Hi, the walking-machines group needs a small six-legged robot that can walk and also roll, with a driven wheel at the end of every leg. The students write gait and steering code and have nothing real to try it on. We'll build one this year and at most one a year after that. I have about €1,500 for parts and outside work, and nothing for tooling.

It runs indoors on dry, level floors. It has to roll in any direction, sideways too, without turning first, at 0.1 m/s or better whichever way it goes. It must lift any wheel over a 50 mm door sill while the other legs hold it up, and carry 0.5 kg of instruments on its back. The energy budget in our proposal assumes 3.1 kg for the robot itself and a mean draw of 12.8 W, and I want three hours on a charge. When it stands, it has to fit a cabinet shelf 450 mm long and 360 mm wide, with 370 mm of headroom. It should notice a wall ahead, and low things on the floor ahead.

Two things are fixed. The students' code runs on an Arduino Mega 2560 (101.6 x 53.3 mm). We also own a shelf of hard-case lithium packs: 11.1 V, 5,000 mAh, 126 x 44 x 52 mm, with XT60 plugs. Changing a pack must take no tools. Students will break legs, so a leg should come off whole with hand tools and leave the other five alone. One switch has to cut power to every motor.

# The design

**Rolling any way on six legs**

The brief asks for sideways rolling and a stepping gait within 3.1 kg. A steering axis in each leg would do the first, but six more joint servos of 60 g add 0.36 kg. I leave it out: each leg gets a hip, a knee and a wheel, all turning about parallel cross-axes. Rollers square to the wheel would let the robot slide sideways, but nothing would drive it that way. Rollers at 45° turn wheel torque into force both forward and sideways, so I use those.

The hands of the wheels depend on which legs lift. I lift pairs: the two middle legs, then each diagonal of end legs. The end wheels on one side share a hand, and the middle wheel on that side takes the other. Whichever pair is up, two wheels of each hand stay down, and with the wheels held they stop the robot from drifting. The price is that an alternating tripod stands on three wheels of one hand and can coast along their rollers, even on a level floor once the legs push, so the gait code has to keep to pairs.

With all legs in two straight rows, neighbours stepping toward each other would collide. I put the end legs 40 mm from the centreline and the middle legs 120 mm. An end wheel's outer face then passes 8 mm inside the nearest screw head of a middle leg. With the legs plumb, the wheelbase is 342 mm, and the middle track is 312 mm.

**What one leg carries**

I take 4 kg loaded. On an uneven floor two wheels may carry all of it: 4 × 9.81 / 2 = 20 N each. A stalled wheel servo pushes 0.39 N·m / 0.03 m = 13 N along the floor, and the 45° rollers add 13 N sideways. The hip, 213 mm above the floor, holds only 7 N of the forward push before it stalls, so a blocked wheel folds its leg. That stays open: the wheel's torque has to be held under 7 N × 30 mm = 0.21 N·m, and the means must be worked out before release. I still size the metal for the full 13 N.

The thigh is 90 mm between axes. It holds the hip and knee servos end to end, and each case reaches 30 mm from its axis, so 30 mm stays free between them. At 60 mm the cases would touch, and a 50 mm lift would take 80° of hip swing. At 90 mm it takes 64°, with the shank kept upright. The shank is 93 mm.

The joints are 1.47 N·m hobby servos, which I use at 0.5 N·m for steady work. Standing nearly straight, the wheel is at most 8 mm off the hip's vertical: 20 N × 8 mm = 0.16 N·m. In a crouch with thigh and shank at 45°, the knee sees 20 N × 66 mm = 1.32 N·m if two legs carry everything. That is close to stall. Crouching is therefore for six wheels down, where an even share is 6.5 N and the knee needs 0.43 N·m.

The wheel hangs 36 mm outside the leg's middle plane, and its side force acts 213 mm below the hip. A bracket held only by the servo's output would put that whole moment on the output bearings. I carry each joint on both sides, with a disc horn on the output and a free idler disc opposite, their faces 49 mm apart. The idler side of the hip then pulls down with (13 × 213 + 20 × 36) / 49 − 10 = 61 N. In the bracket's web this acts 20.5 mm from the studs, on a 2 mm section that is 14 mm wide between the holes: 1,250 N·mm / 9.3 mm³ = 134 MPa. 5052-H32 yields at about 190 MPa, so 2 mm sheet holds a single stall, but without much to spare. Fatigue from repeated stalls, with the stress raised at the stud holes, is still to be calculated.

The leg's brackets and plates all come from that one sheet, laser cut and, where needed, bent. At one robot a year and €1,500, this beats milled links and needs no tooling. Where a bracket or yoke bolts on, two opposite holes are 3.1 mm and the rest 3.4 mm, so the close pair sets the angle and the others still go together.

Below the knee, a 36 mm yoke bolts web to web under the knee bracket. Two side plates hang from it and hold the wheel servo by its ears. The ears sit 27.5 mm off the inner plate, on printed ABS blocks.

**The wheel**

The wheel servo turns continuously at 420°/s, which on a 60 mm wheel is 220 mm/s forward or sideways. At 45° only one hand drives, and the speed drops to 155 mm/s. With drag at a tenth of the weight, each driving wheel needs about 28 mN·m, 7 % of stall, which leaves about 144 mm/s.

Twelve aluminium rollers with O-ring tyres sit in slanted slots in a PA12 body. Powder printing makes the slots without tooling or supports. Between two rollers the rolling radius drops from 30 to 29.1 mm, and the body's is 28.5 mm, so on a hard floor the nylon stays clear by 0.6 mm. The ride will be slightly bumpy. Each roller turns on a 1.5 mm steel pin across a 3.8 mm slot: 20 × 3.8 / 4 = 19 N·mm, or 57 MPa from the weight alone. A hard sideways push also tips the roller on its pin, so wear in the bore is to be tested.

**Body, pack and wiring**

The body is two routed 5 mm ABS plates, 40 mm apart on twenty aluminium pillars. A 2 mm aluminium plate would weigh the same and be stiffer, but it could not take the 2 mm deep grooves that hold the cemented walls. The controller stack, 36.7 mm to the top of the servo plugs, stays within that gap. The pack on its pad is 55 mm high, so it stands up through a 182 x 116 mm window and 10 mm proud of the top plate. It lifts off a hook-and-loop pad by hand.

Twelve joint servos at 1.8 A and six wheel servos at 0.8 A stall at 26.4 A on 6 V, about 18 A from a flat pack. A 20 A blade fuse covers that. The pack has no protection of its own, and a short at the current sensor or the link board would burn a bare lead. So the fuse comes first in the plus lead, about 90 mm behind the XT60 socket, in a holder stuck to the lower plate within reach of the window. Two 15 A regulators take one side each, 13.2 A at worst. The main toggle is to work a transistor switch ahead of both, which is also to cut off a pack that stays under 9.6 V for about 2 s.

Servo leads run up the inner side of each leg, loop past the joints and rise through holes in the lower plate. There a tie takes the pull. Each servo has a coupling near its hip, so a leg's servos unplug without touching the shield. A printed guide round the servo header lets plugs in one way only.

One ultrasonic ranger stands on the nose, 313 mm up. Two more are taped to the middle shanks, about 42 mm off the floor and looking forward. With only one of them, low things on the other side would go unseen.

**Putting it together, and taking a leg off**

Each leg is finished on the bench, where a straight driver reaches every screw. Its four clinched studs go up through the lower plate and take nuts from above. Boards, legs, leads and walls come first, then the top plate over the pillar studs, then the pack. To remove a leg I unplug the pack and the radio, take off the top plate (twenty nuts, and the plugs of its ranger and switch), cut one tie, part three couplings and undo four nuts. Each middle leg also has its ranger's plug to pull from the shield.

**Against the brief**

- Any direction at 0.1 m/s: met by calculation, about 0.14 m/s at the slowest heading.
- 50 mm sill: met for the lift. It needs 64° at hip and knee; the tightest hip has 84° and the knee 90°. Stepping right across a sill, which makes the standing legs lean, is to be tested.
- 0.5 kg payload: the weight is met, standing and stepping from straight legs: 0.16 N·m at the hip against 0.5 N·m, which is reached with a standing wheel 25 mm off the hip's vertical. The pack stands in the middle of the deck, and nothing would hold instruments on a bare plate, so they are strapped on in front of the pack or behind. In both places the top plate has two slots, 100 mm apart, for a strap up to 16 mm wide. A deep crouch on few legs is not for steady use.
- 3.1 kg: missed. I estimate 3.5 kg: servos 0.96, pack 0.38, plates 0.75 and everything else about 1.4. The plates are the first place to save, but over half their weight would have to go. Can your energy budget take 3.5 kg instead?
- Three hours at 12.8 W: the pack holds 55.5 Wh, and 80 % of that gives 3.5 h. The mean draw is to be tested.
- Shelf: met, at 406 x 323 x 329 mm standing, against 450 x 360 x 370 mm. The legs fold when it is switched off, so a support for the body is to come with it: a plywood box 140 mm wide, 180 mm long and 240 mm high, with 5 mm of foam on top. That holds the underside 245 mm up instead of 239, so the wheels hang 6 mm clear and the robot's top is at 335 mm. Lowering the robot over the box takes 245 + 329 = 574 mm of height, so that is done outside the cabinet, and the two go in together.
- Sensing: a wall ahead is to be tested. Low objects are to be tested on both sides, since each low ranger swings with its leg; whether the pair covers the middle of the path is to be tested too.
- Controller and pack: met; both fit, the controller stack with 36.7 mm in the 40 mm gap and the 126 x 44 mm pack in its 182 x 116 mm window, and the pack changes without tools.
- Leg off whole: met, though the top plate has to come off first.
- One switch: missed. The toggle carries only 3 A, so a transistor switch on the link board has to cut the motors' current for it. The transistor and its cooling at 20 A, and the circuit that opens it under 9.6 V and keeps it open, have to be worked out. The main toggle is also to be the only stop, and with no brakes the legs fold when it opens. A label beside it says to set the body on the shelf's support first and, in an emergency, to keep hands out of the legs and from under the body; how the robot sinks, from standing and from a crouch, is to be tested.
- €1,500: not costed. Hobby servos, one sheet thickness and printed parts serve it, but all parts and outside work have to be priced before anything is ordered.

Two more weak spots remain. The XT60's shape is the only guard against a reversed pack, so the link board needs one too, designed along with its transistor switch. An end wheel can reach the lower plate with its leg folded inward, so the controller must keep that axle at least 14 mm below its hip.

The model that follows doesn't have the transistor switch yet, nor the logger and buzzer that are to warn of a low pack, nor the shelf's support. They hold up its release, and so do the limit on the wheels' torque and your answer on the weight.

design.py (build123d, millimetres) builds the pieces and their assembly, and ends with product, the parts list, where each made piece names the folder of its shop programs. Its other words: bodies: what moves as one, the first standing still; joins: how the copies of a body hold; joints: a tree, each at 0 in the pose drawn; rolls: how it runs on the floor; cables: drawn only; order: each copy with the way it comes from, and how far; show: about six seconds of the product at work; along: threaded on before the wire is fixed; carries: the load of its use; yearly: how many are made in a year; spec: the ratings, loads, sizes and flows of such a product; drives: what moves each axis; tools: tool points with their payload; balances: it walks, flies, swims or balances. Part 1 of 3:

FILE: design.py
"""Six-legged wheel-leg robot. The nose points to -y, the robot's left side to +x."""
from math import cos, radians, sin

from build123d import *


# ---- Axes
WHEELBASE, END_TRACK, MID_TRACK = 342, 152, 312
HIP_DROP = 26  # from a joint's axis to the back of its bracket
THIGH = 90
SHANK = 93
WHEEL_D = 60
WHEEL_OUT = 36  # from the leg's middle plane to the wheel's
JOINT_TRAVEL = 90  # each way from straight
UNDER_BODY_TRAVEL = 84  # an end hip toward the middle, where its wheel nears the lower plate
END_X, MID_X, END_Y = END_TRACK / 2 - WHEEL_OUT, MID_TRACK / 2 - WHEEL_OUT, WHEELBASE / 2
LEAN_SMALL, LEAN_LARGE = 1, 4  # the stance, in degrees from plumb
LEGS = [("front right", -1, -END_X, -END_Y, -LEAN_SMALL, LEAN_LARGE, "right"),
        ("front left", 1, END_X, -END_Y, -LEAN_LARGE, LEAN_SMALL, "left"),
        ("middle right", -1, -MID_X, 0, LEAN_SMALL, LEAN_LARGE, "left"),
        ("middle left", 1, MID_X, 0, LEAN_SMALL, LEAN_LARGE, "right"),
        ("rear right", -1, -END_X, END_Y, LEAN_SMALL, LEAN_LARGE, "right"),
        ("rear left", 1, END_X, END_Y, LEAN_SMALL, LEAN_LARGE, "left")]
HIP_Z = WHEEL_D / 2 + THIGH * cos(radians(LEAN_SMALL)) + SHANK * cos(radians(LEAN_LARGE))

# ---- Body
BODY_L, BODY_W, NOSE_W, WING_L = 400, 300, 140, 92
SHOULDER_Y = WING_L / 2 + (BODY_W - NOSE_W) / 2  # the shoulders run at 45 degrees
PLATE_T, PLATE_GAP = 5, 40
UNDER_Z = HIP_Z + HIP_DROP
DECK_Z = UNDER_Z + PLATE_T
CEILING_Z = DECK_Z + PLATE_GAP
TOP_Z = CEILING_Z + PLATE_T
M3_CLEAR, M2_CLEAR = 3.4, 2.4
M3_FIT = 3.1  # two opposite holes of each leg joint are drilled close, to centre and clock it
LEAD_IN = 0.3  # chamfer on bores and shaft ends
WINDOW_W, WINDOW_L, WINDOW_CORNER = 182, 116, 10
LEDGE_W, LEDGE_DEPTH = 3, 2.5
ROUTER_R = 2.5  # inside corners
PORTHOLE_D, PORTHOLE_Y = 47, 123
SPARE_D, SPARE_HOLES = 2.5, [(-101, 0), (101, 0), (-45, 84)]
SWITCH_Y, SWITCH_HOLE, SWITCH_SQUARE = 170, 6.2, 10
LABEL_SIZE, LABEL_AT = (44, 28, 1), (34, 166)  # beside the switch
STRAP_SLOT_L, STRAP_AT = 22, (50, 102)  # a pair before the pack and a pair behind, for a 16 mm strap
END_WAY_D = 18  # the leads' way through the lower plate
MID_WAY_D, MID_WAY_X = 14, 87
WAY_CHAMFER = 1  # eases the underside, where the leads flex
# By the y of its hip: where a left leg's leads are tied to the deck, and the way they run there
DECK_TIES = {-END_Y: (8, -148, 0, 1), 0: (96, -20, 0, -1), END_Y: (17, 155.5, 1, 0)}
DECK_TIE_PITCH, DECK_TIE_W, DECK_TIE_H = 9, 6.8, 5.5  # its two holes, and the room inside it
PILLAR_D, PILLAR_STUD = 8, 7.5
PILLAR_TAP, PILLAR_DRILL = 9, 12
RELIEF_D, RELIEF_W = 2.3, 1.1
PILLAR_QUARTER = [(0, 191), (60, 191), (60, 123), (0, 84), (81, 68), (139, 42)]
WALL_T = 2
GROOVE_W, GROOVE_DEPTH = WALL_T + 0.3, 2
WALL_PLAY = 0.3  # under the top plate, which rests on the pillars alone
WALL_INSET = 2.5  # from the plate's edge to the wall's middle, which leaves the groove a land
SIDE_WALL_L, SIDE_WALL_Y = 72, 160
WING_WALL_L = 86
TAIL_WALL_L = 124
SHOULDER_WALL_L, SHOULDER_WALL_AT, SHOULDER_WALL_ANGLE = 98, (101, 80), -53

# ---- Brackets and leg plates
SHEET_T, BEND_R, LINK_W = 2, 2, 20
PATTERN_D, PATTERN_BORE = 14, 7.5  # the four-hole pattern of 25T servo discs
BRACKET_W = 53
HIP_STUD_D, HIP_STUD_L = 3, 15  # self-clinching M3 studs in holes of their own size
M3_NUT, M3_NUT_H = 5.5, 2.4
ARM_HOLE_D, ARM_HOLE_AT = 4, 15
YOKE_W, YOKE_REACH = 36, 18
OUTER_START, OUTER_NOTCH, OUTER_ROWS = 12, 13, (19.5, 26.5)  # measured from each joint's axis
INNER_START, INNER_NOTCH, INNER_ROWS = 8.5, 10.5, (11.5, 26.5)
CASE_SCREW_PITCH, LEAD_HOLE_D = 14.5, 8
PLATE_CORNER = 1
SHANK_PLATE_START, EAR_MARGIN = 27, 3.5  # from the knee's axis; past the ear screws
BLOCK_L, BLOCK_T = 27.5, 7.5
BLOCK_PLAY = 0.25  # to the servo's case
BLOCK_NOTCH_W, BLOCK_NOTCH_L = 4.4, 7  # lets the servo's lead out
SLEEVE_D, SLEEVE_BORE, SLEEVE_L = 6, 3.2, 6
TIE_W, TIE_T, TIE_RISE, TIE_HEAD, TIE_TAIL, TIE_AT = 2.5, 1, 6.5, 4.5, 4, 37

# ---- Servos (standard 40 x 20 case, 25T spline)
SERVO_L, SERVO_W, SERVO_AXIS = 40, 20, 10
SERVO_H, SERVO_SEAMS, SEAM = 38, (7, -10), 0.3
BOSS_D, BOSS_H = 13, 1.4
NECK_D, NECK_H = 10.4, 2.2  # the tips of the disc screws pass round it
STUB_D, STUB_PLAY = 5, 0.15
SPLINE_D, SPLINE_ROOT, SPLINE_TEETH, SPLINE_L, OUTPUT_L = 5.9, 5.4, 25, 3.3, 8
LEAD_OUT = 13  # the lead leaves this far inside the leg's middle plane
DISC_D, DISC_T, HORN_HUB_D, HORN_WEB = 20, 2.5, 8.6, 1.5
IDLER_T = 3
IDLER_RECESS_D, IDLER_RECESS, IDLER_END_PLAY = 6.5, 0.7, 0.3  # under the idler's screw; the play takes up the bracket's bending tolerance
DISC_FACE = BRACKET_W / 2 - SHEET_T
STUB_END = DISC_FACE - IDLER_RECESS + IDLER_END_PLAY
CASE_L, CASE_AXIS = 40.4, 10.1  # the wheel servo: standard 40 g size
EAR_SPAN, EAR_T, EAR_PITCH, EAR_ACROSS, EAR_HOLE = 54.5, 2.5, 49.5, 10, 4.4
CASE_BELOW, CASE_ABOVE, COLLAR_H = 26.7, 10, 1.6  # the wheel servo, from the underside of its ears
EAR_SEAT = BLOCK_L - YOKE_W / 2
CASE_MID = SHANK - (CASE_L / 2 - CASE_AXIS)
UPPER_EAR, LOWER_EAR = CASE_MID - EAR_PITCH / 2, CASE_MID + EAR_PITCH / 2
YOKE_PATTERN = HIP_DROP + YOKE_REACH

# ---- Wheel
WHEEL_W, WHEEL_BODY_D, RIM_R = 11, 57, 5
WHEEL_BOSS_D, WHEEL_BOSS_H, WHEEL_BORE = 22, 4, 6.2
SINK_D, SINK_DEPTH, WHEEL_SCREW_L = 5.8, 0.3, 18
ROLLERS, ROLLER_ANGLE = 12, 45
TYRE_BORE, TYRE_CORD = 10.5, 2  # O-ring 10.5 x 2; each pin's way passes the next tyre by 0.4
ROLLER_D, ROLLER_W = 12.8, 3
TYRE_SEAT = 10.8  # stretches the ring by 3 %; the ring is drawn unstretched
ROLLER_BORE = 1.6  # runs greased on its pin
ROLLER_CIRCLE = WHEEL_D / 2 - TYRE_BORE / 2 - TYRE_CORD
SLOT_D, SLOT_W = 16.6, 3.8
PIN_D, PIN_L, PIN_CHAMFER = 1.5, 10, 0.15
KNURL_D, KNURL_L, KNURL_RIBS = 1.6, 3, 8  # on the end that goes in last, where it bites the nylon
PIN_MOUTH_D = PIN_D + 2 * LEAD_IN
KNOCK_OUT_D = 1  # behind the shoulder that the pin stops on
WHEEL_SEAT = WHEEL_OUT - WHEEL_W / 2 - WHEEL_BOSS_H

# ---- Rangers (HC-SR04) and the nose holder
RANGER_L, RANGER_W, PCB_T = 45, 20, 1.6
CAN_D, CAN_H, CAN_PITCH = 16, 12, 26
RANGER_HOLES = [(-20.5, -8), (20.5, 8)]
HOLDER_L, HOLDER_H, HOLDER_T, HOLDER_Y = 62, 32, 3, -180
HOLDER_WINDOW_D, HOLDER_WAIST = 17, 14
FOOT_W, FOOT_L, FOOT_H = 28, 10, 8
FOOT_SCREWS, FOOT_PILOT = [(-5, 6), (5, 6)], 2.3
GUSSET = 4  # behind the neck
RANGER_Z = FOOT_H + HOLDER_H / 2
LEG_RANGERS, LEG_RANGER_OUT, RANGER_PAD_T = [2, 3], 4, 3  # on the middle shanks
LEG_RANGER_DROP = 82  # taped on high enough that its lower can stays inside the wheel's circle in a crouch

# ---- Battery, boards and plugs; a board's parts are placed from its own origin
BATTERY_L, BATTERY_W, BATTERY_H, BATTERY_AT, BATTERY_TURN = 126, 44, 52, (15, 23), -11
BATTERY_PAD = (100, 36, 3)
FUSE_SIZE, FUSE_AT, FUSE_TURN = (26, 18, 12), (-66, 36), 110  # on the deck, under the pack's plug
PITCH, HEADER_PIN, HEADER_BAR, HEADER_DRILL, PLUG_H = 2.54, 0.64, 2.5, 1, 14  # 0.1 inch headers
PLUG_T = PITCH - 0.1
SHROUD_W, SHROUD_H, BAY_W, BAY_OUT, PORT_DRILL = 5.1, 11, 5.1, 4.05, 1.1  # Molex SL latching headers
LATCH_W, LATCH_OUT, PLUG_PLAY = 3, 2.9, 0.2
KEY_T, KEY_OUT = 0.7, 1.2  # Futaba J servo plugs
GUIDE_H, GUIDE_WALL = 10, 1.2
COUPLING_L, COUPLING_W, COUPLING_T, COUPLING_BEVEL = 18, 10.4, 4, 0.7  # JR servo sockets
TERMINAL_PITCH, TERMINAL_DRILL, TERMINAL_W, TERMINAL_H, TERMINAL_ENTRY = 5.08, 1.3, 10, 14, 4
BOARD_HOLE, BOARD_CORNER = 3.2, 2
BOARD_Z = DECK_Z + SLEEVE_L
MEGA_L, MEGA_W, MEGA_AT, SOCKET_H = 101.6, 53.3, (-51, -71), 8.5  # Arduino Mega 2560
MEGA_HOLES = [(13.97, 2.54), (66.04, 7.62), (66.04, 35.56)]  # Arduino Mega 2560
MEGA_SOCKETS = {"power": (36.83, 2.54), "A0": (59.69, 2.54), "A8": (82.55, 2.54),  # Arduino Mega 2560, eight ways each
                "D8": (32.77, 50.8), "D0": (54.61, 50.8), "D14": (77.47, 50.8)}
SHIELD_FROM, SHIELD_TO = 17, 101
SHIELD_Z = BOARD_Z + PCB_T + SOCKET_H + HEADER_BAR
SERVO_ROW, SERVO_WAYS = (71, 35), 18
SHIELD_TERMINALS = [(23, 40, -90), (95, 17, 90)]  # x, y, turn
# Ways and place of each port. Only the link has six, and only its outer way carries the pack's voltage, so no other plug meets it.
SHIELD_PORTS = {"radio": (5, (38, 35.5)), "nose ranger": (4, (38, 27)), "middle right ranger": (4, (38, 44)), "middle left ranger": (4, (76, 46.3)), "link": (6, (58, 46.3))}
IMU_AT, IMU_L, IMU_W = (74, 20), 21, 16
LINK_L, LINK_BOARD_W, LINK_AT = 90, 50, (0, 123)
LINK_HOLES = [(x, y) for x in (-41, 41) for y in (-21, 21)]
LINK_TERMINALS = [(-30, -19, 0), (18, -19, 0), (30, -19, 0)]  # pack, right and left regulator
LINK_PORTS = {"link": (6, (34.5, 4)), "sense": (3, (30.3, 12.5)), "switch": (2, (40.2, 12.5))}
PORT_NAMES = {2: "Two-pin", 3: "Three-pin", 4: "Four-pin", 5: "Five-pin", 6: "Six-pin"}
REGULATOR_L, REGULATOR_W, REGULATOR_AT = 48, 26, (38, -93)
REGULATOR_HOLES = [(-20, -9), (9, 9)]
REGULATOR_IN, REGULATOR_OUT = -5.5, 5.5  # y of its two terminal blocks
SENSE_L, SENSE_W, SENSE_AT, SENSE_HOLES = 36, 14, (-36, 80), [(-4, 0), (8, 0)]
RADIO_L, RADIO_W, RADIO_AT, RADIO_TURN, RADIO_ROLL = 37, 16, (-120, 33, 15), -75, -30
# The radio, the pack's plug, its balance plug and the servo leads' couplings are carried by their own leads alone.
XT60_L, XT60_W, XT60_T, XT60_AT, XT60_TURN = 16, 15.6, 8, (-66, 14, 30), 15
BALANCE_AT = (-81, 25, 38)
BUSH_D, BUSH_L, LEVER_L, LEVER_THROW = 6, 7.5, 7, 25  # M6 x 0.75 bush
SWITCH_CASE = (13, 8, 10)
PANEL_NUT, PANEL_NUT_H = 8, 2
WIRE_D, POWER_D = 1.3, 2.8
# Each lead of a leg: how far inside the leg's middle plane it passes the hip, and where it lies across the deck in its tie and after it
LANES = {"wheel": (37.4, -2.1, -4.7), "knee": (32.2, 2.1, 4.7), "hip": (33.6, 0.7, -0.5), "ranger": (35, -0.7, -3.3)}
SERVO_LEADS = ("wheel", "knee", "hip")
SHANK_LANE, SHARED_TIE = 21.2, {"wheel": -2.6, "ranger": 2}  # a lead in the shank's tie: inward, and forward where two lie side by side
END_COUPLING = (LANES["wheel"][0], 0, 8)  # where a wheel's lead ends: inward, forward and down from the hip
MID_COUPLING = (33.5, -9, 14)  # out of the end wheels' sweep
LYING_COUPLING = 14  # a knee's and a hip's lead end this far past the deck tie

LOW = (Align.CENTER, Align.CENTER, Align.MIN)
HIGH = (Align.CENTER, Align.CENTER, Align.MAX)


def quarters(points):
    """Points of one quarter, repeated about both middle planes."""
    return sorted({(sx * x, sy * y) for x, y in points for sx in (-1, 1) for sy in (-1, 1)})


def pattern(start=45, count=4, at=(0, 0)):
    """Holes of the servo disc pattern, a quarter turn apart."""
    return [(at[0] + PATTERN_D / 2 * cos(radians(start + 90 * i)), at[1] + PATTERN_D / 2 * sin(radians(start + 90 * i))) for i in range(count)]


def row(count, at=(0, 0), rows=1):
    """Pins of a header that lies along x."""
    return [(at[0] + (i - (count - 1) / 2) * PITCH, at[1] + (j - (rows - 1) / 2) * PITCH) for i in range(count) for j in range(rows)]


def poles(x, y, turn):
    """The two pins of a terminal block."""
    return [(x + s * TERMINAL_PITCH / 2 * cos(radians(turn)), y + s * TERMINAL_PITCH / 2 * sin(radians(turn))) for s in (-1, 1)]


def past_the_tie(k, across=0, along=0, height=0):
    """A point over the deck, from a leg's tie: toward its hip's side, along its leads, and up."""
    x, y, run_x, run_y = DECK_TIES[LEGS[k][3]]
    return Vector(LEGS[k][1] * (x + abs(run_y) * across + run_x * along), y + run_x * across + run_y * along, DECK_Z + height)


ALL_LEGS = range(len(LEGS))
OUTLINE_HALF = [(NOSE_W / 2, -BODY_L / 2), (NOSE_W / 2, -SHOULDER_Y), (BODY_W / 2, -WING_L / 2),
                (BODY_W / 2, WING_L / 2), (NOSE_W / 2, SHOULDER_Y), (NOSE_W / 2, BODY_L / 2)]
OUTLINE = OUTLINE_HALF + [(-x, -y) for x, y in OUTLINE_HALF]
PILLARS = quarters(PILLAR_QUARTER)
HIP_HOLES = [hole for leg in LEGS for hole in pattern(at=leg[2:4])]
TIE_HOLES = [tuple(past_the_tie(k, s * DECK_TIE_PITCH / 2))[:2] for k in ALL_LEGS for s in (-1, 1)]
LEAD_WAYS = [(0, -END_Y, END_WAY_D), (0, END_Y, END_WAY_D), (-MID_WAY_X, 0, MID_WAY_D), (MID_WAY_X, 0, MID_WAY_D)]
BOARD_BOLTS = {"Controller": [(MEGA_AT[0] + x, MEGA_AT[1] + y) for x, y in MEGA_HOLES],
               "Link board": [(LINK_AT[0] + x, LINK_AT[1] + y) for x, y in LINK_HOLES],
               "Regulator": [(s * (REGULATOR_AT[0] + x), REGULATOR_AT[1] + s * y) for s in (-1, 1) for x, y in REGULATOR_HOLES],
               "Current sensor": [(SENSE_AT[0] + x, SENSE_AT[1] + y) for x, y in SENSE_HOLES]}
BOARD_HOLES = [hole for holes in BOARD_BOLTS.values() for hole in holes]
HOLDER_HOLES = [(x, HOLDER_Y + y) for x, y in FOOT_SCREWS]
SMALL_HOLES = SPARE_HOLES + [(x, SWITCH_Y + y) for x, y in quarters([(SWITCH_SQUARE / 2, SWITCH_SQUARE / 2)])]
WALLS = {"Side wall": (SIDE_WALL_L, [(x, y, 90) for x, y in quarters([(NOSE_W / 2 - WALL_INSET, SIDE_WALL_Y)])]),
         "Wing wall": (WING_WALL_L, [(x, y, 90) for x, y in quarters([(BODY_W / 2 - WALL_INSET, 0)])]),
         "Tail wall": (TAIL_WALL_L, [(0, BODY_L / 2 - WALL_INSET, 0)]),
         "Shoulder wall": (SHOULDER_WALL_L, [(x, y, SHOULDER_WALL_ANGLE * (1 if x * y > 0 else -1)) for x, y in quarters([SHOULDER_WALL_AT])])}
OUTER_SCREWS = [(OUTER_ROWS[0], 0), (OUTER_ROWS[1], -CASE_SCREW_PITCH / 2), (OUTER_ROWS[1], CASE_SCREW_PITCH / 2)]
INNER_SCREWS = [(along, s * CASE_SCREW_PITCH / 2) for along in INNER_ROWS for s in (-1, 1)]
EAR_SIDES = (-EAR_ACROSS / 2, EAR_ACROSS / 2)


def window_corners(grow=0):
    """The top plate's window, or its rebate."""
    x, y = WINDOW_W / 2 + grow, WINDOW_L / 2 + grow
    corner = WINDOW_CORNER + grow / 2
    half = [(x - corner, -y), (x, corner - y), (x, y - corner), (x - corner, y)]
    return half + [(-a, -b) for a, b in half]


def both_ends(holes):
    """A thigh plate's screw holes for the hip servo, then for the knee servo."""
    return holes + [(THIGH - along, across) for along, across in holes]


def roller_plane(i, hand):
    """Middle plane of a roller in the wheel's frame; x points out along the spoke."""
    turn = radians(360 / ROLLERS * i)
    spoke, rim = Vector(cos(turn), sin(turn), 0), Vector(-sin(turn), cos(turn), 0)
    slant = radians(ROLLER_ANGLE if hand == "left" else -ROLLER_ANGLE)
    return Plane(spoke * ROLLER_CIRCLE, x_dir=spoke, z_dir=rim * sin(slant) + Vector(0, 0, cos(slant)))


# ======== Made pieces: body
def make_lower_plate():
    with BuildPart() as plate:
        with BuildSketch():
            Polygon(*OUTLINE, align=None)
        extrude(amount=PLATE_T)
        fillet([e for e in plate.edges().filter_by(Axis.Z) if abs(abs(e.center().Y) - SHOULDER_Y) < 0.1], ROUTER_R)
        with BuildSketch(Plane.XY.offset(PLATE_T)):  # grooves for the walls
            for length, places in WALLS.values():
                for x, y, turn in places:
                    with Locations((x, y)):
                        SlotCenterToCenter(length, GROOVE_W, rotation=turn)
        extrude(amount=-GROOVE_DEPTH, mode=Mode.SUBTRACT)
        with Locations(*PILLARS, *HIP_HOLES[1::2], *BOARD_HOLES, *TIE_HOLES):
            Hole(M3_CLEAR / 2)
        with Locations(*HIP_HOLES[::2]):
            Hole(M3_FIT / 2)
        for x, y, d in LEAD_WAYS:
            with Locations(Location((x, y, 0), (180, 0, 0))):
                CounterSinkHole(d / 2, d / 2 + WAY_CHAMFER, counter_sink_angle=90)
    return plate.part


def make_top_plate():
    with BuildPart() as plate:
        with BuildSketch():
            Polygon(*OUTLINE, align=None)
        extrude(amount=PLATE_T)
        fillet([e for e in plate.edges().filter_by(Axis.Z) if abs(abs(e.center().Y) - SHOULDER_Y) < 0.1], ROUTER_R)
        for grow, depth in ((0, PLATE_T), (LEDGE_W, LEDGE_DEPTH)):
            with BuildSketch(Plane.XY.offset(PLATE_T)) as window:
                Polygon(*window_corners(grow), align=None)
                fillet(window.vertices(), ROUTER_R)
            extrude(amount=-depth, mode=Mode.SUBTRACT)
        with Locations((0, -PORTHOLE_Y), (0, PORTHOLE_Y)):
            Hole(PORTHOLE_D / 2)
        with Locations(*PILLARS, *HOLDER_HOLES):
            Hole(M3_CLEAR / 2)
        with Locations(*SMALL_HOLES):
            Hole(SPARE_D / 2)
        with Locations((0, SWITCH_Y)):
            Hole(SWITCH_HOLE / 2)
        with BuildSketch():
            with Locations(*quarters([STRAP_AT])):
                SlotOverall(STRAP_SLOT_L, 2 * ROUTER_R, rotation=90)
        extrude(amount=PLATE_T, mode=Mode.SUBTRACT)
    return plate.part


def wall(length):
    with BuildPart() as panel:
        with BuildSketch():
            Rectangle(length, PLATE_GAP + GROOVE_DEPTH - WALL_PLAY, align=(Align.CENTER, Align.MIN))
        extrude(amount=WALL_T)
    return panel.part


def make_side_wall():
    return wall(SIDE_WALL_L)


def make_wing_wall():
    return wall(WING_WALL_L)


def make_tail_wall():
    return wall(TAIL_WALL_L)


def make_shoulder_wall():
    return wall(SHOULDER_WALL_L)


def make_pillar():
    with BuildPart() as pillar:
        Cylinder(PILLAR_D / 2, PLATE_GAP, align=LOW)
        with Locations((0, 0, PLATE_GAP)):
            Cylinder(RELIEF_D / 2, RELIEF_W, align=LOW)
        with Locations((0, 0, PLATE_GAP + RELIEF_W)):
            Cylinder(3 / 2, PILLAR_STUD - RELIEF_W, align=LOW)  # M3 stud
        chamfer(pillar.edges().group_by(Axis.Z)[-1], 0.35)
        Cylinder(3 / 2, PILLAR_TAP, align=LOW, mode=Mode.SUBTRACT)  # M3
        Cylinder(2.5 / 2, PILLAR_DRILL, align=LOW, mode=Mode.SUBTRACT)
        chamfer(pillar.edges().group_by(Axis.Z)[0].sort_by(SortBy.RADIUS)[0], LEAD_IN)
    return pillar.part


def make_ranger_holder():
    """Lies on its face, as printed: y is up on the robot, the foot stands toward -z."""
    with BuildPart() as holder:
        with BuildSketch():
            with Locations((0, RANGER_Z)):
                SlotOverall(HOLDER_L, HOLDER_H)
                Rectangle(CAN_PITCH, HOLDER_WAIST, mode=Mode.SUBTRACT)
                with GridLocations(CAN_PITCH, 0, 2, 1):
                    Circle(HOLDER_WINDOW_D / 2, mode=Mode.SUBTRACT)
                with Locations((0, HOLDER_WAIST / 2)):
                    SlotOverall(12, 5, mode=Mode.SUBTRACT)  # clears the crystal
                with Locations(*RANGER_HOLES):
                    Circle(M2_CLEAR / 2, mode=Mode.SUBTRACT)
        extrude(amount=-HOLDER_T)
        with BuildSketch():
            Rectangle(FOOT_W, FOOT_H, align=(Align.CENTER, Align.MIN))
        extrude(amount=-FOOT_L)
        with BuildSketch(Plane.YZ):
            Polygon((FOOT_H, -HOLDER_T), (FOOT_H, -HOLDER_T - GUSSET), (FOOT_H + GUSSET, -HOLDER_T), align=None)
        extrude(amount=FOOT_W / 2, both=True)
        with BuildSketch(Plane.XZ):
            with Locations(*[(x, -y) for x, y in FOOT_SCREWS]):
                Circle(FOOT_PILOT / 2)
        extrude(amount=-FOOT_H - GUSSET, mode=Mode.SUBTRACT)
    return holder.part


# ======== Made pieces: legs
def channel(width, reach):
    """A U of sheet, the back of its web on z = 0; the arms end round about z = reach."""
    height = reach + LINK_W / 2
    with BuildPart() as bent:
        with BuildSketch(Plane.XZ) as section:
            Rectangle(width, height, align=(Align.CENTER, Align.MIN))
            fillet(section.vertices().group_by(Axis.Y)[0], BEND_R + SHEET_T)
            with Locations((0, SHEET_T)):
                RectangleRounded(width - 2 * SHEET_T, 2 * height, BEND_R, align=(Align.CENTER, Align.MIN), mode=Mode.SUBTRACT)
        extrude(amount=LINK_W / 2, both=True)
        with BuildSketch(Plane.YZ):
            Rectangle(LINK_W, reach, align=(Align.CENTER, Align.MIN))
            with Locations((0, reach)):
                Circle(LINK_W / 2)
        extrude(amount=width, both=True, mode=Mode.INTERSECT)
    return bent.part


def joint_holes(points):
    """Screw holes of a leg joint; the first and the one opposite locate it."""
    with BuildSketch(mode=Mode.PRIVATE) as holes:
        with Locations(*points[::2]):
            Circle(M3_FIT / 2)
        with Locations(*points[1::2]):
            Circle(M3_CLEAR / 2)
    return holes.sketch


def servo_fork():
    with BuildPart() as fork:
        add(channel(BRACKET_W, HIP_DROP))
        with BuildSketch(Plane.YZ):
            with Locations((0, HIP_DROP)):
                Circle(PATTERN_BORE / 2)
                add(joint_holes(pattern()))
                with Locations((0, -ARM_HOLE_AT)):
                    Circle(ARM_HOLE_D / 2)
        extrude(amount=BRACKET_W, both=True, mode=Mode.SUBTRACT)
    return fork.part


def make_hip_bracket():
    with BuildPart() as bracket:
        add(servo_fork())
        with Locations(*pattern()):  # the web has no bore, which leaves the studs metal to clinch
            Hole(HIP_STUD_D / 2)
    return bracket.part


def make_joint_bracket():
    with BuildPart() as bracket:
        add(servo_fork())
        extrude(joint_holes(pattern()), amount=SHEET_T, mode=Mode.SUBTRACT)
        Hole(PATTERN_BORE / 2)
    return bracket.part


def make_shank_yoke():
    """It lies web to web with the knee's bracket, so its close holes take the other diagonal."""
    with BuildPart() as yoke:
        add(channel(YOKE_W, YOKE_REACH))
        extrude(joint_holes(pattern(135)), amount=SHEET_T, mode=Mode.SUBTRACT)
        Hole(PATTERN_BORE / 2)
        with BuildSketch(Plane.YZ):
            add(joint_holes(pattern(0, 3, (0, YOKE_REACH))))
        extrude(amount=YOKE_W, both=True, mode=Mode.SUBTRACT)
    return yoke.part


def thigh_plate(start, notch, screws, lead_hole=False):
    """x runs from the hip's axis to the knee's."""
    with BuildPart() as plate:
        with BuildSketch():
            with Locations((THIGH / 2, 0)):
                RectangleRounded(THIGH - 2 * start, LINK_W, PLATE_CORNER)
                if lead_hole:
                    Circle(LEAD_HOLE_D / 2, mode=Mode.SUBTRACT)
            with Locations((0, 0), (THIGH, 0)):
                Circle(notch, mode=Mode.SUBTRACT)
            with Locations(*both_ends(screws)):
                Circle(M2_CLEAR / 2, mode=Mode.SUBTRACT)
        extrude(amount=SHEET_T)
    return plate.part


def make_outer_thigh_plate():
    return thigh_plate(OUTER_START, OUTER_NOTCH, OUTER_SCREWS)


def make_inner_thigh_plate():
    return thigh_plate(INNER_START, INNER_NOTCH, INNER_SCREWS, lead_hole=True)


def servo_plate(ears):
    """x runs down the shank from the knee's axis."""
    with BuildPart() as plate:
        with BuildSketch():
            with Locations((SHANK_PLATE_START, 0)):
                RectangleRounded(ears[-1] + EAR_MARGIN - SHANK_PLATE_START, LINK_W, PLATE_CORNER, align=(Align.MIN, Align.CENTER))
            with Locations((YOKE_PATTERN, 0)):
                Circle(PATTERN_BORE / 2, mode=Mode.SUBTRACT)
            add(joint_holes(pattern(90, 4, (YOKE_PATTERN, 0))), mode=Mode.SUBTRACT)
            with Locations(*[(x, y) for x in ears for y in EAR_SIDES]):
                Circle(M3_CLEAR / 2, mode=Mode.SUBTRACT)
        extrude(amount=SHEET_T)
    return plate.part


def make_ear_plate():
    return servo_plate([UPPER_EAR])


def make_shank_plate():
    return servo_plate([UPPER_EAR, LOWER_EAR])


def make_servo_block():
    """Stands on the shank plate; the servo's case lies toward -x of the screws."""
    with BuildPart() as block:
        with BuildSketch():
            with Locations((BLOCK_T / 2 + BLOCK_PLAY - (EAR_PITCH - CASE_L) / 2, 0)):
                RectangleRounded(BLOCK_T, LINK_W, 0.6)
            with Locations(*[(0, y) for y in EAR_SIDES]):
                Circle(M3_CLEAR / 2, mode=Mode.SUBTRACT)
        extrude(amount=BLOCK_L)
        Box(3 * BLOCK_T, BLOCK_NOTCH_W, BLOCK_NOTCH_L, align=LOW, mode=Mode.SUBTRACT)
    return block.part


def make_idler_disc():
    with BuildPart() as disc:
        Cylinder(DISC_D / 2, IDLER_T, align=HIGH)
        chamfer(disc.edges().filter_by(GeomType.CIRCLE), LEAD_IN)
        CounterBoreHole(STUB_D / 2, IDLER_RECESS_D / 2, IDLER_RECESS)
        chamfer(disc.edges().group_by(Axis.Z)[0].sort_by(SortBy.RADIUS)[0], LEAD_IN)
        with Locations(*pattern()):
            Hole(3 / 2)  # M3
    return disc.part


def pin_hole():
    """From the knock-out hole past the shoulder and the pin's seat to the lead-in; the roller's middle lies on z = 0."""
    seat = PIN_L / 2
    with BuildPart(mode=Mode.PRIVATE) as hole:
        with BuildSketch(Plane.XZ):
            Polygon((0, -PIN_L), (KNOCK_OUT_D / 2, -PIN_L), (KNOCK_OUT_D / 2, -seat), (PIN_D / 2, -seat), (PIN_D / 2, seat),
                    (PIN_MOUTH_D / 2, seat + LEAD_IN), (PIN_MOUTH_D / 2, PIN_L), (0, PIN_L), align=None)
        revolve(axis=Axis.Z)
    return hole.part


def wheel_body(hand):
    with BuildPart() as wheel:
        Cylinder(WHEEL_BODY_D / 2, WHEEL_W)
        fillet(wheel.edges().filter_by(GeomType.CIRCLE), RIM_R)
        with Locations((0, 0, -WHEEL_W / 2)):
            Cylinder(WHEEL_BOSS_D / 2, WHEEL_BOSS_H, align=HIGH)
        Hole(WHEEL_BORE / 2)
        with Locations(*[(x, y, WHEEL_W / 2) for x, y in pattern()]):
            CounterBoreHole(M3_CLEAR / 2, SINK_D / 2, SINK_DEPTH)
            with Locations((0, 0, -SINK_DEPTH)):
                Cone(M3_CLEAR / 2, SINK_D / 2, (SINK_D - M3_CLEAR) / 2, align=HIGH, mode=Mode.SUBTRACT)
        hole = pin_hole()
        with Locations(*[roller_plane(i, hand).location for i in range(ROLLERS)]):
            Cylinder(SLOT_D / 2, SLOT_W, mode=Mode.SUBTRACT)
            add(hole, mode=Mode.SUBTRACT)
    return wheel.part


def make_left_hand_wheel():
    return wheel_body("left")


def make_right_hand_wheel():
    return wheel_body("right")


def make_roller():
    with BuildPart() as roller:
        Cylinder(ROLLER_D / 2, ROLLER_W)
        with BuildSketch(Plane.XZ):
            with Locations((TYRE_SEAT / 2, 0)):
                Rectangle(TYRE_CORD, TYRE_CORD, align=(Align.MIN, Align.CENTER))
        revolve(axis=Axis.Z, mode=Mode.SUBTRACT)
        with Locations((0, 0, ROLLER_W / 2)):
            CounterSinkHole(ROLLER_BORE / 2, ROLLER_BORE / 2 + LEAD_IN, counter_sink_angle=90)
    return roller.part


# ======== Made pieces: circuit boards
def make_servo_shield():
    with BuildPart() as board:
        with BuildSketch():
            with Locations((SHIELD_FROM, 0)):
                RectangleRounded(SHIELD_TO - SHIELD_FROM, MEGA_W, BOARD_CORNER, align=Align.MIN)
            with Locations(*row(SERVO_WAYS, SERVO_ROW, 3), *row(8, IMU_AT), *[p for at in MEGA_SOCKETS.values() for p in row(8, at)]):
                Circle(HEADER_DRILL / 2, mode=Mode.SUBTRACT)
            with Locations(*[p for ways, at in SHIELD_PORTS.values() for p in row(ways, at)]):
                Circle(PORT_DRILL / 2, mode=Mode.SUBTRACT)
            with Locations(*[p for at in SHIELD_TERMINALS for p in poles(*at)]):
                Circle(TERMINAL_DRILL / 2, mode=Mode.SUBTRACT)
        extrude(amount=PCB_T)
    return board.part


def make_link_board():
    with BuildPart() as board:
        with BuildSketch():
            RectangleRounded(LINK_L, LINK_BOARD_W, BOARD_CORNER)
            with Locations(*LINK_HOLES):
                Circle(BOARD_HOLE / 2, mode=Mode.SUBTRACT)
            with Locations(*[p for ways, at in LINK_PORTS.values() for p in row(ways, at)]):
                Circle(PORT_DRILL / 2, mode=Mode.SUBTRACT)
            with Locations(*[p for at in LINK_TERMINALS for p in poles(*at)]):
                Circle(TERMINAL_DRILL / 2, mode=Mode.SUBTRACT)
        extrude(amount=PCB_T)
    return board.part


def make_plug_guide():
    """Stands round the servo header: a plug enters only over all three rows, with its key in a notch."""
    length, width = SERVO_WAYS * PITCH + 2 * PLUG_PLAY, 3 * PITCH + 2 * PLUG_PLAY
    with BuildPart() as guide:
        with BuildSketch():
            with Locations((0, KEY_OUT / 2)):
                RectangleRounded(length + 2 * GUIDE_WALL, width + KEY_OUT + 2 * GUIDE_WALL, 1)
            Rectangle(length, width, mode=Mode.SUBTRACT)
            with Locations(*row(SERVO_WAYS, ((KEY_T - PLUG_T) / 2, width / 2))):
                Rectangle(KEY_T + 2 * PLUG_PLAY, 2 * KEY_OUT, mode=Mode.SUBTRACT)
        extrude(amount=GUIDE_H)
        with BuildSketch(Plane.XY.offset(GUIDE_H)):
            Rectangle(length + 2 * LEAD_IN, width + 2 * LEAD_IN)
        extrude(amount=-2 * LEAD_IN, taper=45, mode=Mode.SUBTRACT)
    return guide.part


# ======== Bought pieces: servos
def spline():
    with BuildSketch(mode=Mode.PRIVATE) as teeth:
        corners = [((SPLINE_ROOT if i % 2 else SPLINE_D) / 2, radians(180 / SPLINE_TEETH * i)) for i in range(2 * SPLINE_TEETH)]
        Polygon(*[(r * cos(a), r * sin(a)) for r, a in corners], align=None)
    return teeth.sketch


def servo_case(length, axis, bottom, top, seams):
    """The three-part case; the output's axis is z and the long end lies toward -x."""
    middle = axis - length / 2
    with BuildPart() as case:
        with BuildSketch(Plane.XY.offset(bottom)):
            with Locations((middle, 0)):
                RectangleRounded(length, SERVO_W, 1)
        extrude(amount=top - bottom)
        for z in seams:
            with BuildSketch(Plane.XY.offset(z)):
                with Locations((middle, 0)):
                    Rectangle(length + 1, SERVO_W + 1)
                    RectangleRounded(length - 2 * SEAM, SERVO_W - 2 * SEAM, 1, mode=Mode.SUBTRACT)
            extrude(amount=SEAM, mode=Mode.SUBTRACT)
        with BuildSketch(Plane.XZ):  # the lid's sloping shoulder
            Polygon((axis - 3, top), (axis, top - 2), (axis, top), align=None)
        extrude(amount=SERVO_W, both=True, mode=Mode.SUBTRACT)
    return case.part


def make_joint_servo():
    with BuildPart() as servo:
        add(servo_case(SERVO_L, SERVO_AXIS, -SERVO_H / 2, SERVO_H / 2, SERVO_SEAMS))
        Cylinder(BOSS_D / 2, SERVO_H + 2 * BOSS_H)
        Cylinder(NECK_D / 2, SERVO_H + 2 * NECK_H)
        Cylinder((STUB_D - STUB_PLAY) / 2, STUB_END, align=HIGH)
        chamfer(servo.edges().group_by(Axis.Z)[0], LEAD_IN)
        with Locations((0, 0, SERVO_H / 2 + NECK_H)):
            CounterBoreHole(SPLINE_D / 2 + 0.03, HORN_HUB_D / 2 + 0.3, 2, SERVO_H / 2 + NECK_H - (DISC_FACE - HORN_WEB - OUTPUT_L))
        with Locations((0, 0, -STUB_END)):
            Cylinder(3 / 2, 8, align=LOW, mode=Mode.SUBTRACT)  # M3
        with Locations(*[(-x, y, SERVO_H / 2) for x, y in OUTER_SCREWS]):
            Cylinder(2 / 2, 6, align=HIGH, mode=Mode.SUBTRACT)  # M2
        with Locations(*[(-x, y, -SERVO_H / 2) for x, y in INNER_SCREWS]):
            Cylinder(2 / 2, 6, align=LOW, mode=Mode.SUBTRACT)  # M2
    return servo.part


def make_wheel_servo():
    with BuildPart() as servo:
        add(servo_case(CASE_L, CASE_AXIS, -CASE_BELOW, CASE_ABOVE, (-4, -21)))
        with BuildSketch():
            with Locations((CASE_AXIS - CASE_L / 2, 0)):
                RectangleRounded(EAR_SPAN, SERVO_W - 1, 1.5)
                with GridLocations(EAR_PITCH, EAR_ACROSS, 2, 2):
                    Circle(EAR_HOLE / 2, mode=Mode.SUBTRACT)
        extrude(amount=EAR_T)
        with BuildSketch(Plane.XY.offset(CASE_ABOVE)):
            Circle(BOSS_D / 2)
            with Locations((-8, 0)):
                Circle(5)  # cover of the last gear's pin
        extrude(amount=COLLAR_H)
        with Locations((0, 0, CASE_ABOVE + COLLAR_H)):
            Hole(SPLINE_D / 2 + 0.03, EAR_SEAT + CASE_ABOVE + COLLAR_H - (WHEEL_SEAT - HORN_WEB - OUTPUT_L))
    return servo.part


def make_servo_output():
    """The spline's end lies on z = 0."""
    with BuildPart() as output:
        Cylinder(SPLINE_D / 2 + 0.1, SPLINE_L, align=HIGH)
        chamfer(output.edges().group_by(Axis.Z)[-1], LEAD_IN + 0.1)
        extrude(spline(), amount=-SPLINE_L, mode=Mode.INTERSECT)
        with Locations((0, 0, -SPLINE_L)):
            Cylinder(SPLINE_D / 2, OUTPUT_L - SPLINE_L, align=HIGH)
        Hole(3 / 2, 6)  # M3
    return output.part


def make_disc_horn():
    """The disc's outer face lies on z = 0."""
    with BuildPart() as horn:
        Cylinder(DISC_D / 2, DISC_T, align=HIGH)
        chamfer(horn.edges().filter_by(GeomType.CIRCLE), LEAD_IN)
        Cylinder(HORN_HUB_D / 2, HORN_WEB + SPLINE_L, align=HIGH)
        extrude(Pos(0, 0, -HORN_WEB) * spline(), amount=-SPLINE_L, mode=Mode.SUBTRACT)
        Hole(3.2 / 2)
        with Locations(*pattern()):
            Hole(3 / 2)  # M3
    return horn.part


# ======== Bought pieces: fasteners
def cross_head_screw(d, length, head_d, head_h, pointed=False):
    """ISO 7045 pan head, or ISO 7049 if pointed."""
    with BuildPart() as screw:
        with BuildSketch(Plane.XZ):
            with BuildLine():
                tip = (0.1 * d, 0.8 * d) if pointed else (0.38 * d, 0.12 * d)
                Polyline((0.29 * head_d, head_h), (0, head_h), (0, -length), (tip[0], -length), (d / 2, tip[1] - length),
                         (d / 2, 0), (head_d / 2, 0), (head_d / 2, 0.45 * head_h))
                RadiusArc((head_d / 2, 0.45 * head_h), (0.29 * head_d, head_h), -0.7 * head_h)
            make_face()
        revolve(axis=Axis.Z)
        with BuildSketch(Plane.XY.offset(head_h)):
            Rectangle(0.52 * head_d, 0.2 * d)
            Rectangle(0.2 * d, 0.52 * head_d)
        extrude(amount=-0.6 * head_h, mode=Mode.SUBTRACT)
    return screw.part


def make_m3_pan_screw(length):
    return cross_head_screw(3, length, 5.6, 2.4)


def make_m2_pan_screw(length):
    return cross_head_screw(2, length, 4, 1.6)


def make_tapping_screw():
    return cross_head_screw(2.9, 13, 5.5, 2.4, pointed=True)


def make_cap_screw(length):
    """ISO 4762 M3."""
    with BuildPart() as screw:
        Cylinder(5.5 / 2, 3, align=LOW)
        Cylinder(3 / 2, length, align=HIGH)
        chamfer(screw.edges().group_by(Axis.Z)[0] + screw.edges().group_by(Axis.Z)[-1], 0.3)
        with BuildSketch(Plane.XY.offset(3)):
            RegularPolygon(2.5 / 2, 6, major_radius=False)
        extrude(amount=-1.65, mode=Mode.SUBTRACT)
    return screw.part


def make_button_screw(length):
    """ISO 7380 M3."""
    with BuildPart() as screw:
        with BuildSketch(Plane.XZ):
            with BuildLine():
                Polyline((1.3, 1.65), (0, 1.65), (0, -length), (1.15, -length), (1.5, 0.35 - length), (1.5, 0), (2.85, 0), (2.85, 0.25))
                RadiusArc((2.85, 0.25), (1.3, 1.65), -3)
            make_face()
        revolve(axis=Axis.Z)
        with BuildSketch(Plane.XY.offset(1.65)):
            RegularPolygon(2 / 2, 6, major_radius=False)
        extrude(amount=-1.1, mode=Mode.SUBTRACT)
    return screw.part


def make_hip_stud():
    """Self-clinching M3; its head lies flush in the sheet, on z = 0."""
    with BuildPart() as stud:
        Cylinder(HIP_STUD_D / 2, HIP_STUD_L, align=LOW)
        chamfer(stud.edges().group_by(Axis.Z)[-1], 0.35)
    return stud.part


def make_wheel_screw():
    """DIN 965 M3; the top of the head lies on z = 0."""
    with BuildPart() as screw:
        with BuildSketch(Plane.XZ):
            Polygon((0, 0), (0, -WHEEL_SCREW_L), (1.2, -WHEEL_SCREW_L), (1.5, 0.3 - WHEEL_SCREW_L), (1.5, -1.4), (2.75, -0.15), (2.75, 0), align=None)
        revolve(axis=Axis.Z)
        with BuildSketch():
            Rectangle(3, 0.6)
            Rectangle(0.6, 3)
        extrude(amount=-1.2, mode=Mode.SUBTRACT)
    return screw.part


def make_nut(d, flats, height):
    with BuildPart() as nut:
        with BuildSketch():
            RegularPolygon(flats / 2, 6, major_radius=False)
        extrude(amount=height)
        with BuildSketch(Plane.XZ):
            edge = 0.1 * flats
            Polygon((d / 2, 0), (flats / 2, 0), (flats / 2 + edge, 0.7 * edge), (flats / 2 + edge, height - 0.7 * edge), (flats / 2, height), (d / 2, height), align=None)
        revolve(axis=Axis.Z, mode=Mode.INTERSECT)
    return nut.part


def make_sleeve():
    with BuildPart() as sleeve:
        Cylinder(SLEEVE_D / 2, SLEEVE_L, align=LOW)
        Hole(SLEEVE_BORE / 2)
    return sleeve.part


def make_roller_pin():
    with BuildPart() as pin:
        Cylinder(PIN_D / 2, PIN_L, align=LOW)
        chamfer(pin.edges().filter_by(GeomType.CIRCLE), PIN_CHAMFER)
        with BuildSketch(Plane.XY.offset(PIN_L - KNURL_L)):
            with PolarLocations(KNURL_D / 2, KNURL_RIBS):
                Polygon((0, 0), (-0.15, 0.2), (-0.15, -0.2), align=None)
        extrude(amount=KNURL_L - PIN_CHAMFER)
    return pin.part


def make_tyre():
    with BuildPart() as ring:
        Torus((TYRE_BORE + TYRE_CORD) / 2, TYRE_CORD / 2)
    return ring.part


def make_cable_tie():
    """Drawn round a leg plate, whose hidden face lies on x = 0, and the leads beside it."""
    half, bundle = LINK_W / 2, 3
    with BuildPart() as tie:
        with BuildSketch():
            for grow, mode in ((TIE_T, Mode.ADD), (0, Mode.SUBTRACT)):
                side = [(grow, half + grow), (-2 * SHEET_T - grow / 2, half + grow), (-TIE_RISE - grow, bundle + grow / 4)]
                Polygon(*side, *[(x, -y) for x, y in side[::-1]], align=None, mode=mode)
        extrude(amount=TIE_W / 2, both=True)
        with Locations((-SHEET_T, half + TIE_HEAD / 2 + 0.1, 0)):
            Box(TIE_HEAD, TIE_HEAD, TIE_HEAD)
            Box(TIE_HEAD / 2 + TIE_TAIL, TIE_T, TIE_W, align=(Align.MAX, Align.CENTER, Align.CENTER))  # the clipped tail
    return tie.part


def make_deck_tie():
    """Drawn through two holes of the lower plate, whose top lies on z = 0, and over a leg's leads."""
    with BuildPart() as tie:
        with BuildSketch(Plane.XZ):
            with Locations((0, (DECK_TIE_H - PLATE_T) / 2)):
                RectangleRounded(DECK_TIE_W + 2 * TIE_T, PLATE_T + DECK_TIE_H + 2 * TIE_T, TIE_T)
                Rectangle(DECK_TIE_W, PLATE_T + DECK_TIE_H, mode=Mode.SUBTRACT)
        extrude(amount=TIE_W / 2, both=True)
        with Locations((0, 0, DECK_TIE_H)):
            Box(TIE_HEAD, TIE_HEAD, TIE_HEAD, align=LOW)
    return tie.part


# ======== Bought pieces: electrics
def make_pad(length, width, height):
    with BuildPart() as pad:
        Box(length, width, height, align=LOW)
    return pad.part


def make_header(count, rows=1):
    """Stands on z = 0, the tails through the board."""
    with BuildPart() as header:
        Box(count * PITCH, rows * PITCH, HEADER_BAR, align=LOW)
        with Locations(*[(x, y, -3) for x, y in row(count, rows=rows)]):
            Box(HEADER_PIN, HEADER_PIN, 3 + HEADER_BAR + 6, align=LOW)
    return header.part


def make_plug(count):
    with BuildPart() as plug:
        Box((count - 1) * PITCH + PLUG_T, PLUG_T, PLUG_H, align=LOW)
        with Locations(*row(count)):
            Box(HEADER_PIN, HEADER_PIN, 7, align=LOW, mode=Mode.SUBTRACT)
            with Locations((0, PITCH / 2, 9)):
                Box(1.4, 0.8, 2.4, mode=Mode.SUBTRACT)  # windows of the contacts' latches
    return plug.part


def make_port_header(ways):
    """Molex SL: the shroud has a bay for the plug's latch on -y only."""
    with BuildPart() as header:
        with BuildSketch():
            Rectangle((ways + 1) * PITCH, SHROUD_W)
            Rectangle(BAY_W, BAY_OUT, align=(Align.CENTER, Align.MAX))
        extrude(amount=SHROUD_H)
        with BuildSketch(Plane.XY.offset(HEADER_BAR)):
            Rectangle(ways * PITCH + PLUG_PLAY, PITCH + PLUG_PLAY)
            Rectangle(LATCH_W + 2 * PLUG_PLAY, LATCH_OUT + PLUG_PLAY, align=(Align.CENTER, Align.MAX))
        extrude(amount=SHROUD_H, mode=Mode.SUBTRACT)
        add(make_header(ways))
    return header.part


def make_port_plug(ways):
    """Molex SL."""
    with BuildPart() as plug:
        add(make_plug(ways))
        with BuildSketch(Plane.YZ):  # the latch, without its barb
            Polygon((-PLUG_T / 2, 0), (-PLUG_T / 2, 5), (1 - LATCH_OUT, 5), (1 - LATCH_OUT, PLUG_H), (-LATCH_OUT, PLUG_H), (-LATCH_OUT, 2), align=None)
        extrude(amount=LATCH_W / 2, both=True)
    return plug.part


def make_servo_plug():
    """Futaba J: a key stands out beside the signal way."""
    with BuildPart() as plug:
        add(make_plug(3))
        with Locations((PITCH + PLUG_T / 2, PLUG_T / 2, 0)):
            Box(KEY_OUT, KEY_T, GUIDE_H, align=(Align.MIN, Align.MAX, Align.MIN))
    return plug.part


def coupling_section(play=0):
    """JR: two bevels let it in one way round."""
    with BuildSketch(mode=Mode.PRIVATE) as section:
        Rectangle(2 * PITCH + PLUG_T + play, PLUG_T + play)
        chamfer(section.vertices().group_by(Axis.Y)[0], COUPLING_BEVEL)
    return section.sketch

def make_coupling_plug():
    """On a servo's own lead."""
    with BuildPart() as plug:
        add(make_plug(3))
        extrude(coupling_section(), amount=PLUG_H, mode=Mode.INTERSECT)
    return plug.part


def make_coupling_socket():
    """On an extension lead; the plug's face comes down on z = 0."""
    with BuildPart() as socket:
        Box(COUPLING_W, COUPLING_T, COUPLING_L)
        extrude(coupling_section(PLUG_PLAY), amount=COUPLING_L / 2, mode=Mode.SUBTRACT)
        with Locations(*row(3)):
            Box(HEADER_PIN, HEADER_PIN, 6, align=LOW)
    return socket.part


def terminal_housing():
    """The wires enter from -y."""
    with BuildPart(mode=Mode.PRIVATE) as block:
        Box(2 * TERMINAL_PITCH, TERMINAL_W, TERMINAL_H, align=LOW)
        chamfer(block.edges().filter_by(Axis.X).group_by(Axis.Z)[-1], 2)
        with Locations(*poles(0, 0, 0)):
            with Locations((0, 0, TERMINAL_H)):
                Hole(1.8, 2)
            with Locations((0, -TERMINAL_W / 2, TERMINAL_ENTRY)):
                Box(3.4, 8, 3.4, mode=Mode.SUBTRACT)
    return block.part


def make_terminal_block():
    with BuildPart() as block:
        add(terminal_housing())
        with Locations(*poles(0, 0, 0)):
            Cylinder(1.1 / 2, 3.5, align=HIGH)
    return block.part


def make_controller():
    with BuildPart() as mega:
        with BuildSketch():
            RectangleRounded(MEGA_L, MEGA_W, 1, align=Align.MIN)
            with Locations(*MEGA_HOLES):
                Circle(BOARD_HOLE / 2, mode=Mode.SUBTRACT)
        extrude(amount=PCB_T)
        with BuildSketch(Plane.XY.offset(PCB_T)):
            with Locations(*MEGA_SOCKETS.values()):
                Rectangle(8 * PITCH, PITCH)
            with Locations((95.25, 29.21)):
                Rectangle(2 * PITCH, 18 * PITCH - 0.2)
        extrude(amount=SOCKET_H)
        with BuildSketch(Plane.XY.offset(PCB_T + SOCKET_H)):
            with Locations(*[p for at in MEGA_SOCKETS.values() for p in row(8, at)]):
                Rectangle(HEADER_PIN, HEADER_PIN)
        extrude(amount=-7, mode=Mode.SUBTRACT)
        for x, y, size in ((1.5, 38, (16, 12, 10.8)), (4, 7.6, (13, 9, 10.8)), (52, 27, (14, 14, 1.2))):  # USB socket, jack, processor
            with Locations((x, y, PCB_T)):
                Box(*size, align=LOW)
    return mega.part


def make_inertial_module():
    """It stands on z = 0, chip up, its board toward -y: VCC is then the pin at +x, and INT the one at -x."""
    with BuildPart() as module:
        Box(8 * PITCH, PITCH, HEADER_BAR, align=LOW)
        with Locations((0, PITCH / 2 - IMU_W / 2, HEADER_BAR)):
            Box(IMU_L, IMU_W, PCB_T, align=LOW)
            Box(4, 4, PCB_T + 1, align=LOW)
        with Locations(*row(8)):
            Box(HEADER_PIN, HEADER_PIN, 3, align=HIGH)
    return module.part


def make_regulator():
    with BuildPart() as module:
        with BuildSketch():
            RectangleRounded(REGULATOR_L, REGULATOR_W, 1)
            with Locations(*REGULATOR_HOLES):
                Circle(BOARD_HOLE / 2, mode=Mode.SUBTRACT)
        extrude(amount=PCB_T)
        with Locations((-6, 0, PCB_T)):  # finned heat sink
            Box(18, 22, 3, align=LOW)
            with GridLocations(0, 4.2, 1, 6):
                Box(18, 1, 13, align=LOW)
        with Locations((8.5, -7, PCB_T), (-19.5, 6, PCB_T)):
            Cylinder(4, 12, align=LOW)
        with Locations(*[Location(((REGULATOR_L - TERMINAL_W) / 2, y, PCB_T), 90) for y in (REGULATOR_IN, REGULATOR_OUT)]):
            add(terminal_housing())
    return module.part


def make_current_sensor():
    with BuildPart() as module:
        with BuildSketch():
            RectangleRounded(SENSE_L, SENSE_W, 1)
            with Locations(*SENSE_HOLES):
                Circle(BOARD_HOLE / 2, mode=Mode.SUBTRACT)
        extrude(amount=PCB_T)
        with Locations(Location(((TERMINAL_W - SENSE_L) / 2, 0, PCB_T), -90)):
            add(terminal_housing())
        with Locations((2, 0, PCB_T)):
            Box(4, 5, 1.5, align=LOW)
        with Locations(Location((SENSE_L / 2 - PITCH, 0, PCB_T), 90)):
            with Locations(*row(4)[:3]):  # supply, output, ground; the plug's fourth way is empty
                Box(PITCH, PITCH, HEADER_BAR, align=LOW)
                Box(HEADER_PIN, HEADER_PIN, HEADER_BAR + 6, align=LOW)
    return module.part


# where a module's plug sits, in the module's own frame
NOSE_RANGER_PLUG = Plane((0, PITCH / 2 - RANGER_W / 2, -PCB_T - HEADER_BAR), x_dir=(1, 0, 0), z_dir=(0, 0, -1)).location
LEG_RANGER_PLUG = Plane((0, -RANGER_W / 2, -PCB_T - PITCH / 2), x_dir=(1, 0, 0), z_dir=(0, -1, 0)).location
RADIO_PLUG = Plane((RADIO_L / 2, 0, -PITCH / 2), x_dir=(0, 1, 0), z_dir=(1, 0, 0)).location


def ranger_board(plug):
    """The face that carries the cans lies on z = 0, the crystal toward +y."""
    with BuildPart() as board:
        with BuildSketch():
            RectangleRounded(RANGER_L, RANGER_W, 0.5)
            with Locations(*quarters(RANGER_HOLES)):
                Circle(2.2 / 2, mode=Mode.SUBTRACT)
        extrude(amount=-PCB_T)
        with Locations(plug):
            Box(4 * PITCH, PITCH, HEADER_BAR, align=HIGH)
            with Locations(*row(4)):
                Box(HEADER_PIN, HEADER_PIN, 6, align=LOW)
    return board.part


def make_ranger_can():
    with BuildPart() as can:
        Cylinder(CAN_D / 2, CAN_H, align=LOW)
        fillet(can.edges().group_by(Axis.Z)[-1], 0.6)
        with Locations((0, 0, CAN_H)):
            Hole(6.4, 1.5)
    return can.part


def make_ranger_mesh():
    with BuildPart() as mesh:
        Cylinder(6.4, 0.5, align=LOW)
    return mesh.part


def make_crystal():
    with BuildPart() as crystal:
        with BuildSketch():
            SlotOverall(10.5, 4)
        extrude(amount=3.5)
        fillet(crystal.edges().group_by(Axis.Z)[-1], 0.6)
    return crystal.part


def make_radio():
    with BuildPart() as module:
        Box(RADIO_L, RADIO_W, PCB_T, align=LOW)
        with Locations((-3, 0, PCB_T)):
            Box(27, 13, 0.8, align=LOW)
            with Locations((3, 0, 0.8)):
                Box(8, 8, 1, align=LOW)
        with Locations(*[(RADIO_L / 2 - PITCH / 2, y, PCB_T) for y, _ in row(6)]):
            Box(HEADER_PIN, HEADER_PIN, 2, align=LOW)
        with Locations(RADIO_PLUG):
            Box(6 * PITCH, PITCH, HEADER_BAR, align=HIGH)
            with Locations(*row(4)):
                Box(HEADER_PIN, HEADER_PIN, 6, align=LOW)
    return module.part


def make_battery():
    with BuildPart() as pack:
        Box(BATTERY_L, BATTERY_W, BATTERY_H, align=LOW)
        fillet(pack.edges(), 2)
    return pack.part


def xt60_section(shrink=0):
    """XT60: plus lies on the square side, toward -x, and minus on the bevelled side."""
    with BuildSketch(mode=Mode.PRIVATE) as section:
        Rectangle(XT60_W - 2 * shrink, XT60_T - 2 * shrink)
        chamfer(section.vertices().group_by(Axis.X)[-1], 2.5 - shrink / 2)
    return section.sketch


def make_xt60_plug():
    """On the pack's leads; its nose enters the socket along +z."""
    with BuildPart() as plug:
        extrude(xt60_section(), amount=-XT60_L / 2)
        extrude(xt60_section(1), amount=XT60_L / 2 - 0.5)
    return plug.part


def make_xt60_socket():
    with BuildPart() as socket:
        extrude(xt60_section(), amount=XT60_L)
        extrude(xt60_section(1), amount=XT60_L / 2, mode=Mode.SUBTRACT)
        with Locations((0, -XT60_T / 2, 12), (0, XT60_T / 2, 12)):
            Box(8, 1, 5, mode=Mode.SUBTRACT)  # finger grips
    return socket.part


def make_balance_plug():
    with BuildPart() as plug:
        Box(12.4, 4, 8, align=LOW)
        with Locations((-4.2, 2, 0), (4.2, 2, 0)):
            Box(1, 1.6, 8, align=LOW)  # keys
        with Locations(*[(x, y, 8) for x, y in row(4)]):
            Box(1.2, 1.2, 3, align=HIGH, mode=Mode.SUBTRACT)
    return plug.part


def make_fuse_holder():
    """A lead leaves each end."""
    with BuildPart() as holder:
        Box(*FUSE_SIZE, align=LOW)
        chamfer(holder.edges().filter_by(Axis.Z), 1)
    return holder.part


def make_switch():
    """The case's top lies on z = 0; the lever swings along y."""
    with BuildPart() as switch:
        Box(SWITCH_CASE[1], SWITCH_CASE[0], SWITCH_CASE[2], align=HIGH)
        Cylinder(BUSH_D / 2, BUSH_L, align=LOW)
        with Locations((0, 0, BUSH_L)):
            Hole(2.05, 4)
        with Locations((0, 0, -SWITCH_CASE[2]), (0, -4.7, -SWITCH_CASE[2])):
            Box(2, 0.8, 4, align=HIGH)
    return switch.part


def make_switch_lever():
    with BuildPart() as lever:
        Sphere(2)
        Cone(0.9, 1.2, LEVER_L + 1, align=LOW)
        with Locations((0, 0, LEVER_L + 1)):
            Sphere(1.25)
    return lever.part


# ======== Places. In a link's frame x points outward, z up, and the origin lies on the link's upper axis.
OUT, IN, UP, DOWN = (1, 0, 0), (-1, 0, 0), (0, 0, 1), (0, 0, -1)


def facing(origin, z_dir, x_dir=DOWN):
    return Plane(origin, x_dir=x_dir, z_dir=z_dir).location


def link_frame(k, link):
    _, side, x, y, thigh, shank, _ = LEGS[k]
    hip, outward = Pos(x, y, HIP_Z), Rot(0, 0, 0 if side > 0 else 180)
    knee = hip * Rot(-thigh, 0, 0) * Pos(0, 0, -THIGH) * Rot(thigh, 0, 0)
    axle = knee * Rot(-shank, 0, 0) * Pos(0, 0, -SHANK) * Rot(shank, 0, 0)
    return {"frame": hip, "thigh": hip * Rot(-thigh, 0, 0), "shank": knee * Rot(-shank, 0, 0), "wheel": axle}[link] * outward


JOINT_LINKS = ("frame", "shank")  # the links that carry a joint's bracket, horn and idler
ON_LEG = {
    "Hip bracket": [("frame", facing((0, 0, HIP_DROP), DOWN, OUT))],
    "Joint bracket": [("shank", Pos(0, 0, -HIP_DROP))],
    "Hip stud": [("frame", Pos(x, y, HIP_DROP - SHEET_T)) for x, y in pattern()],
    "Hip nut": [("frame", Pos(x, y, HIP_DROP + PLATE_T)) for x, y in pattern()],
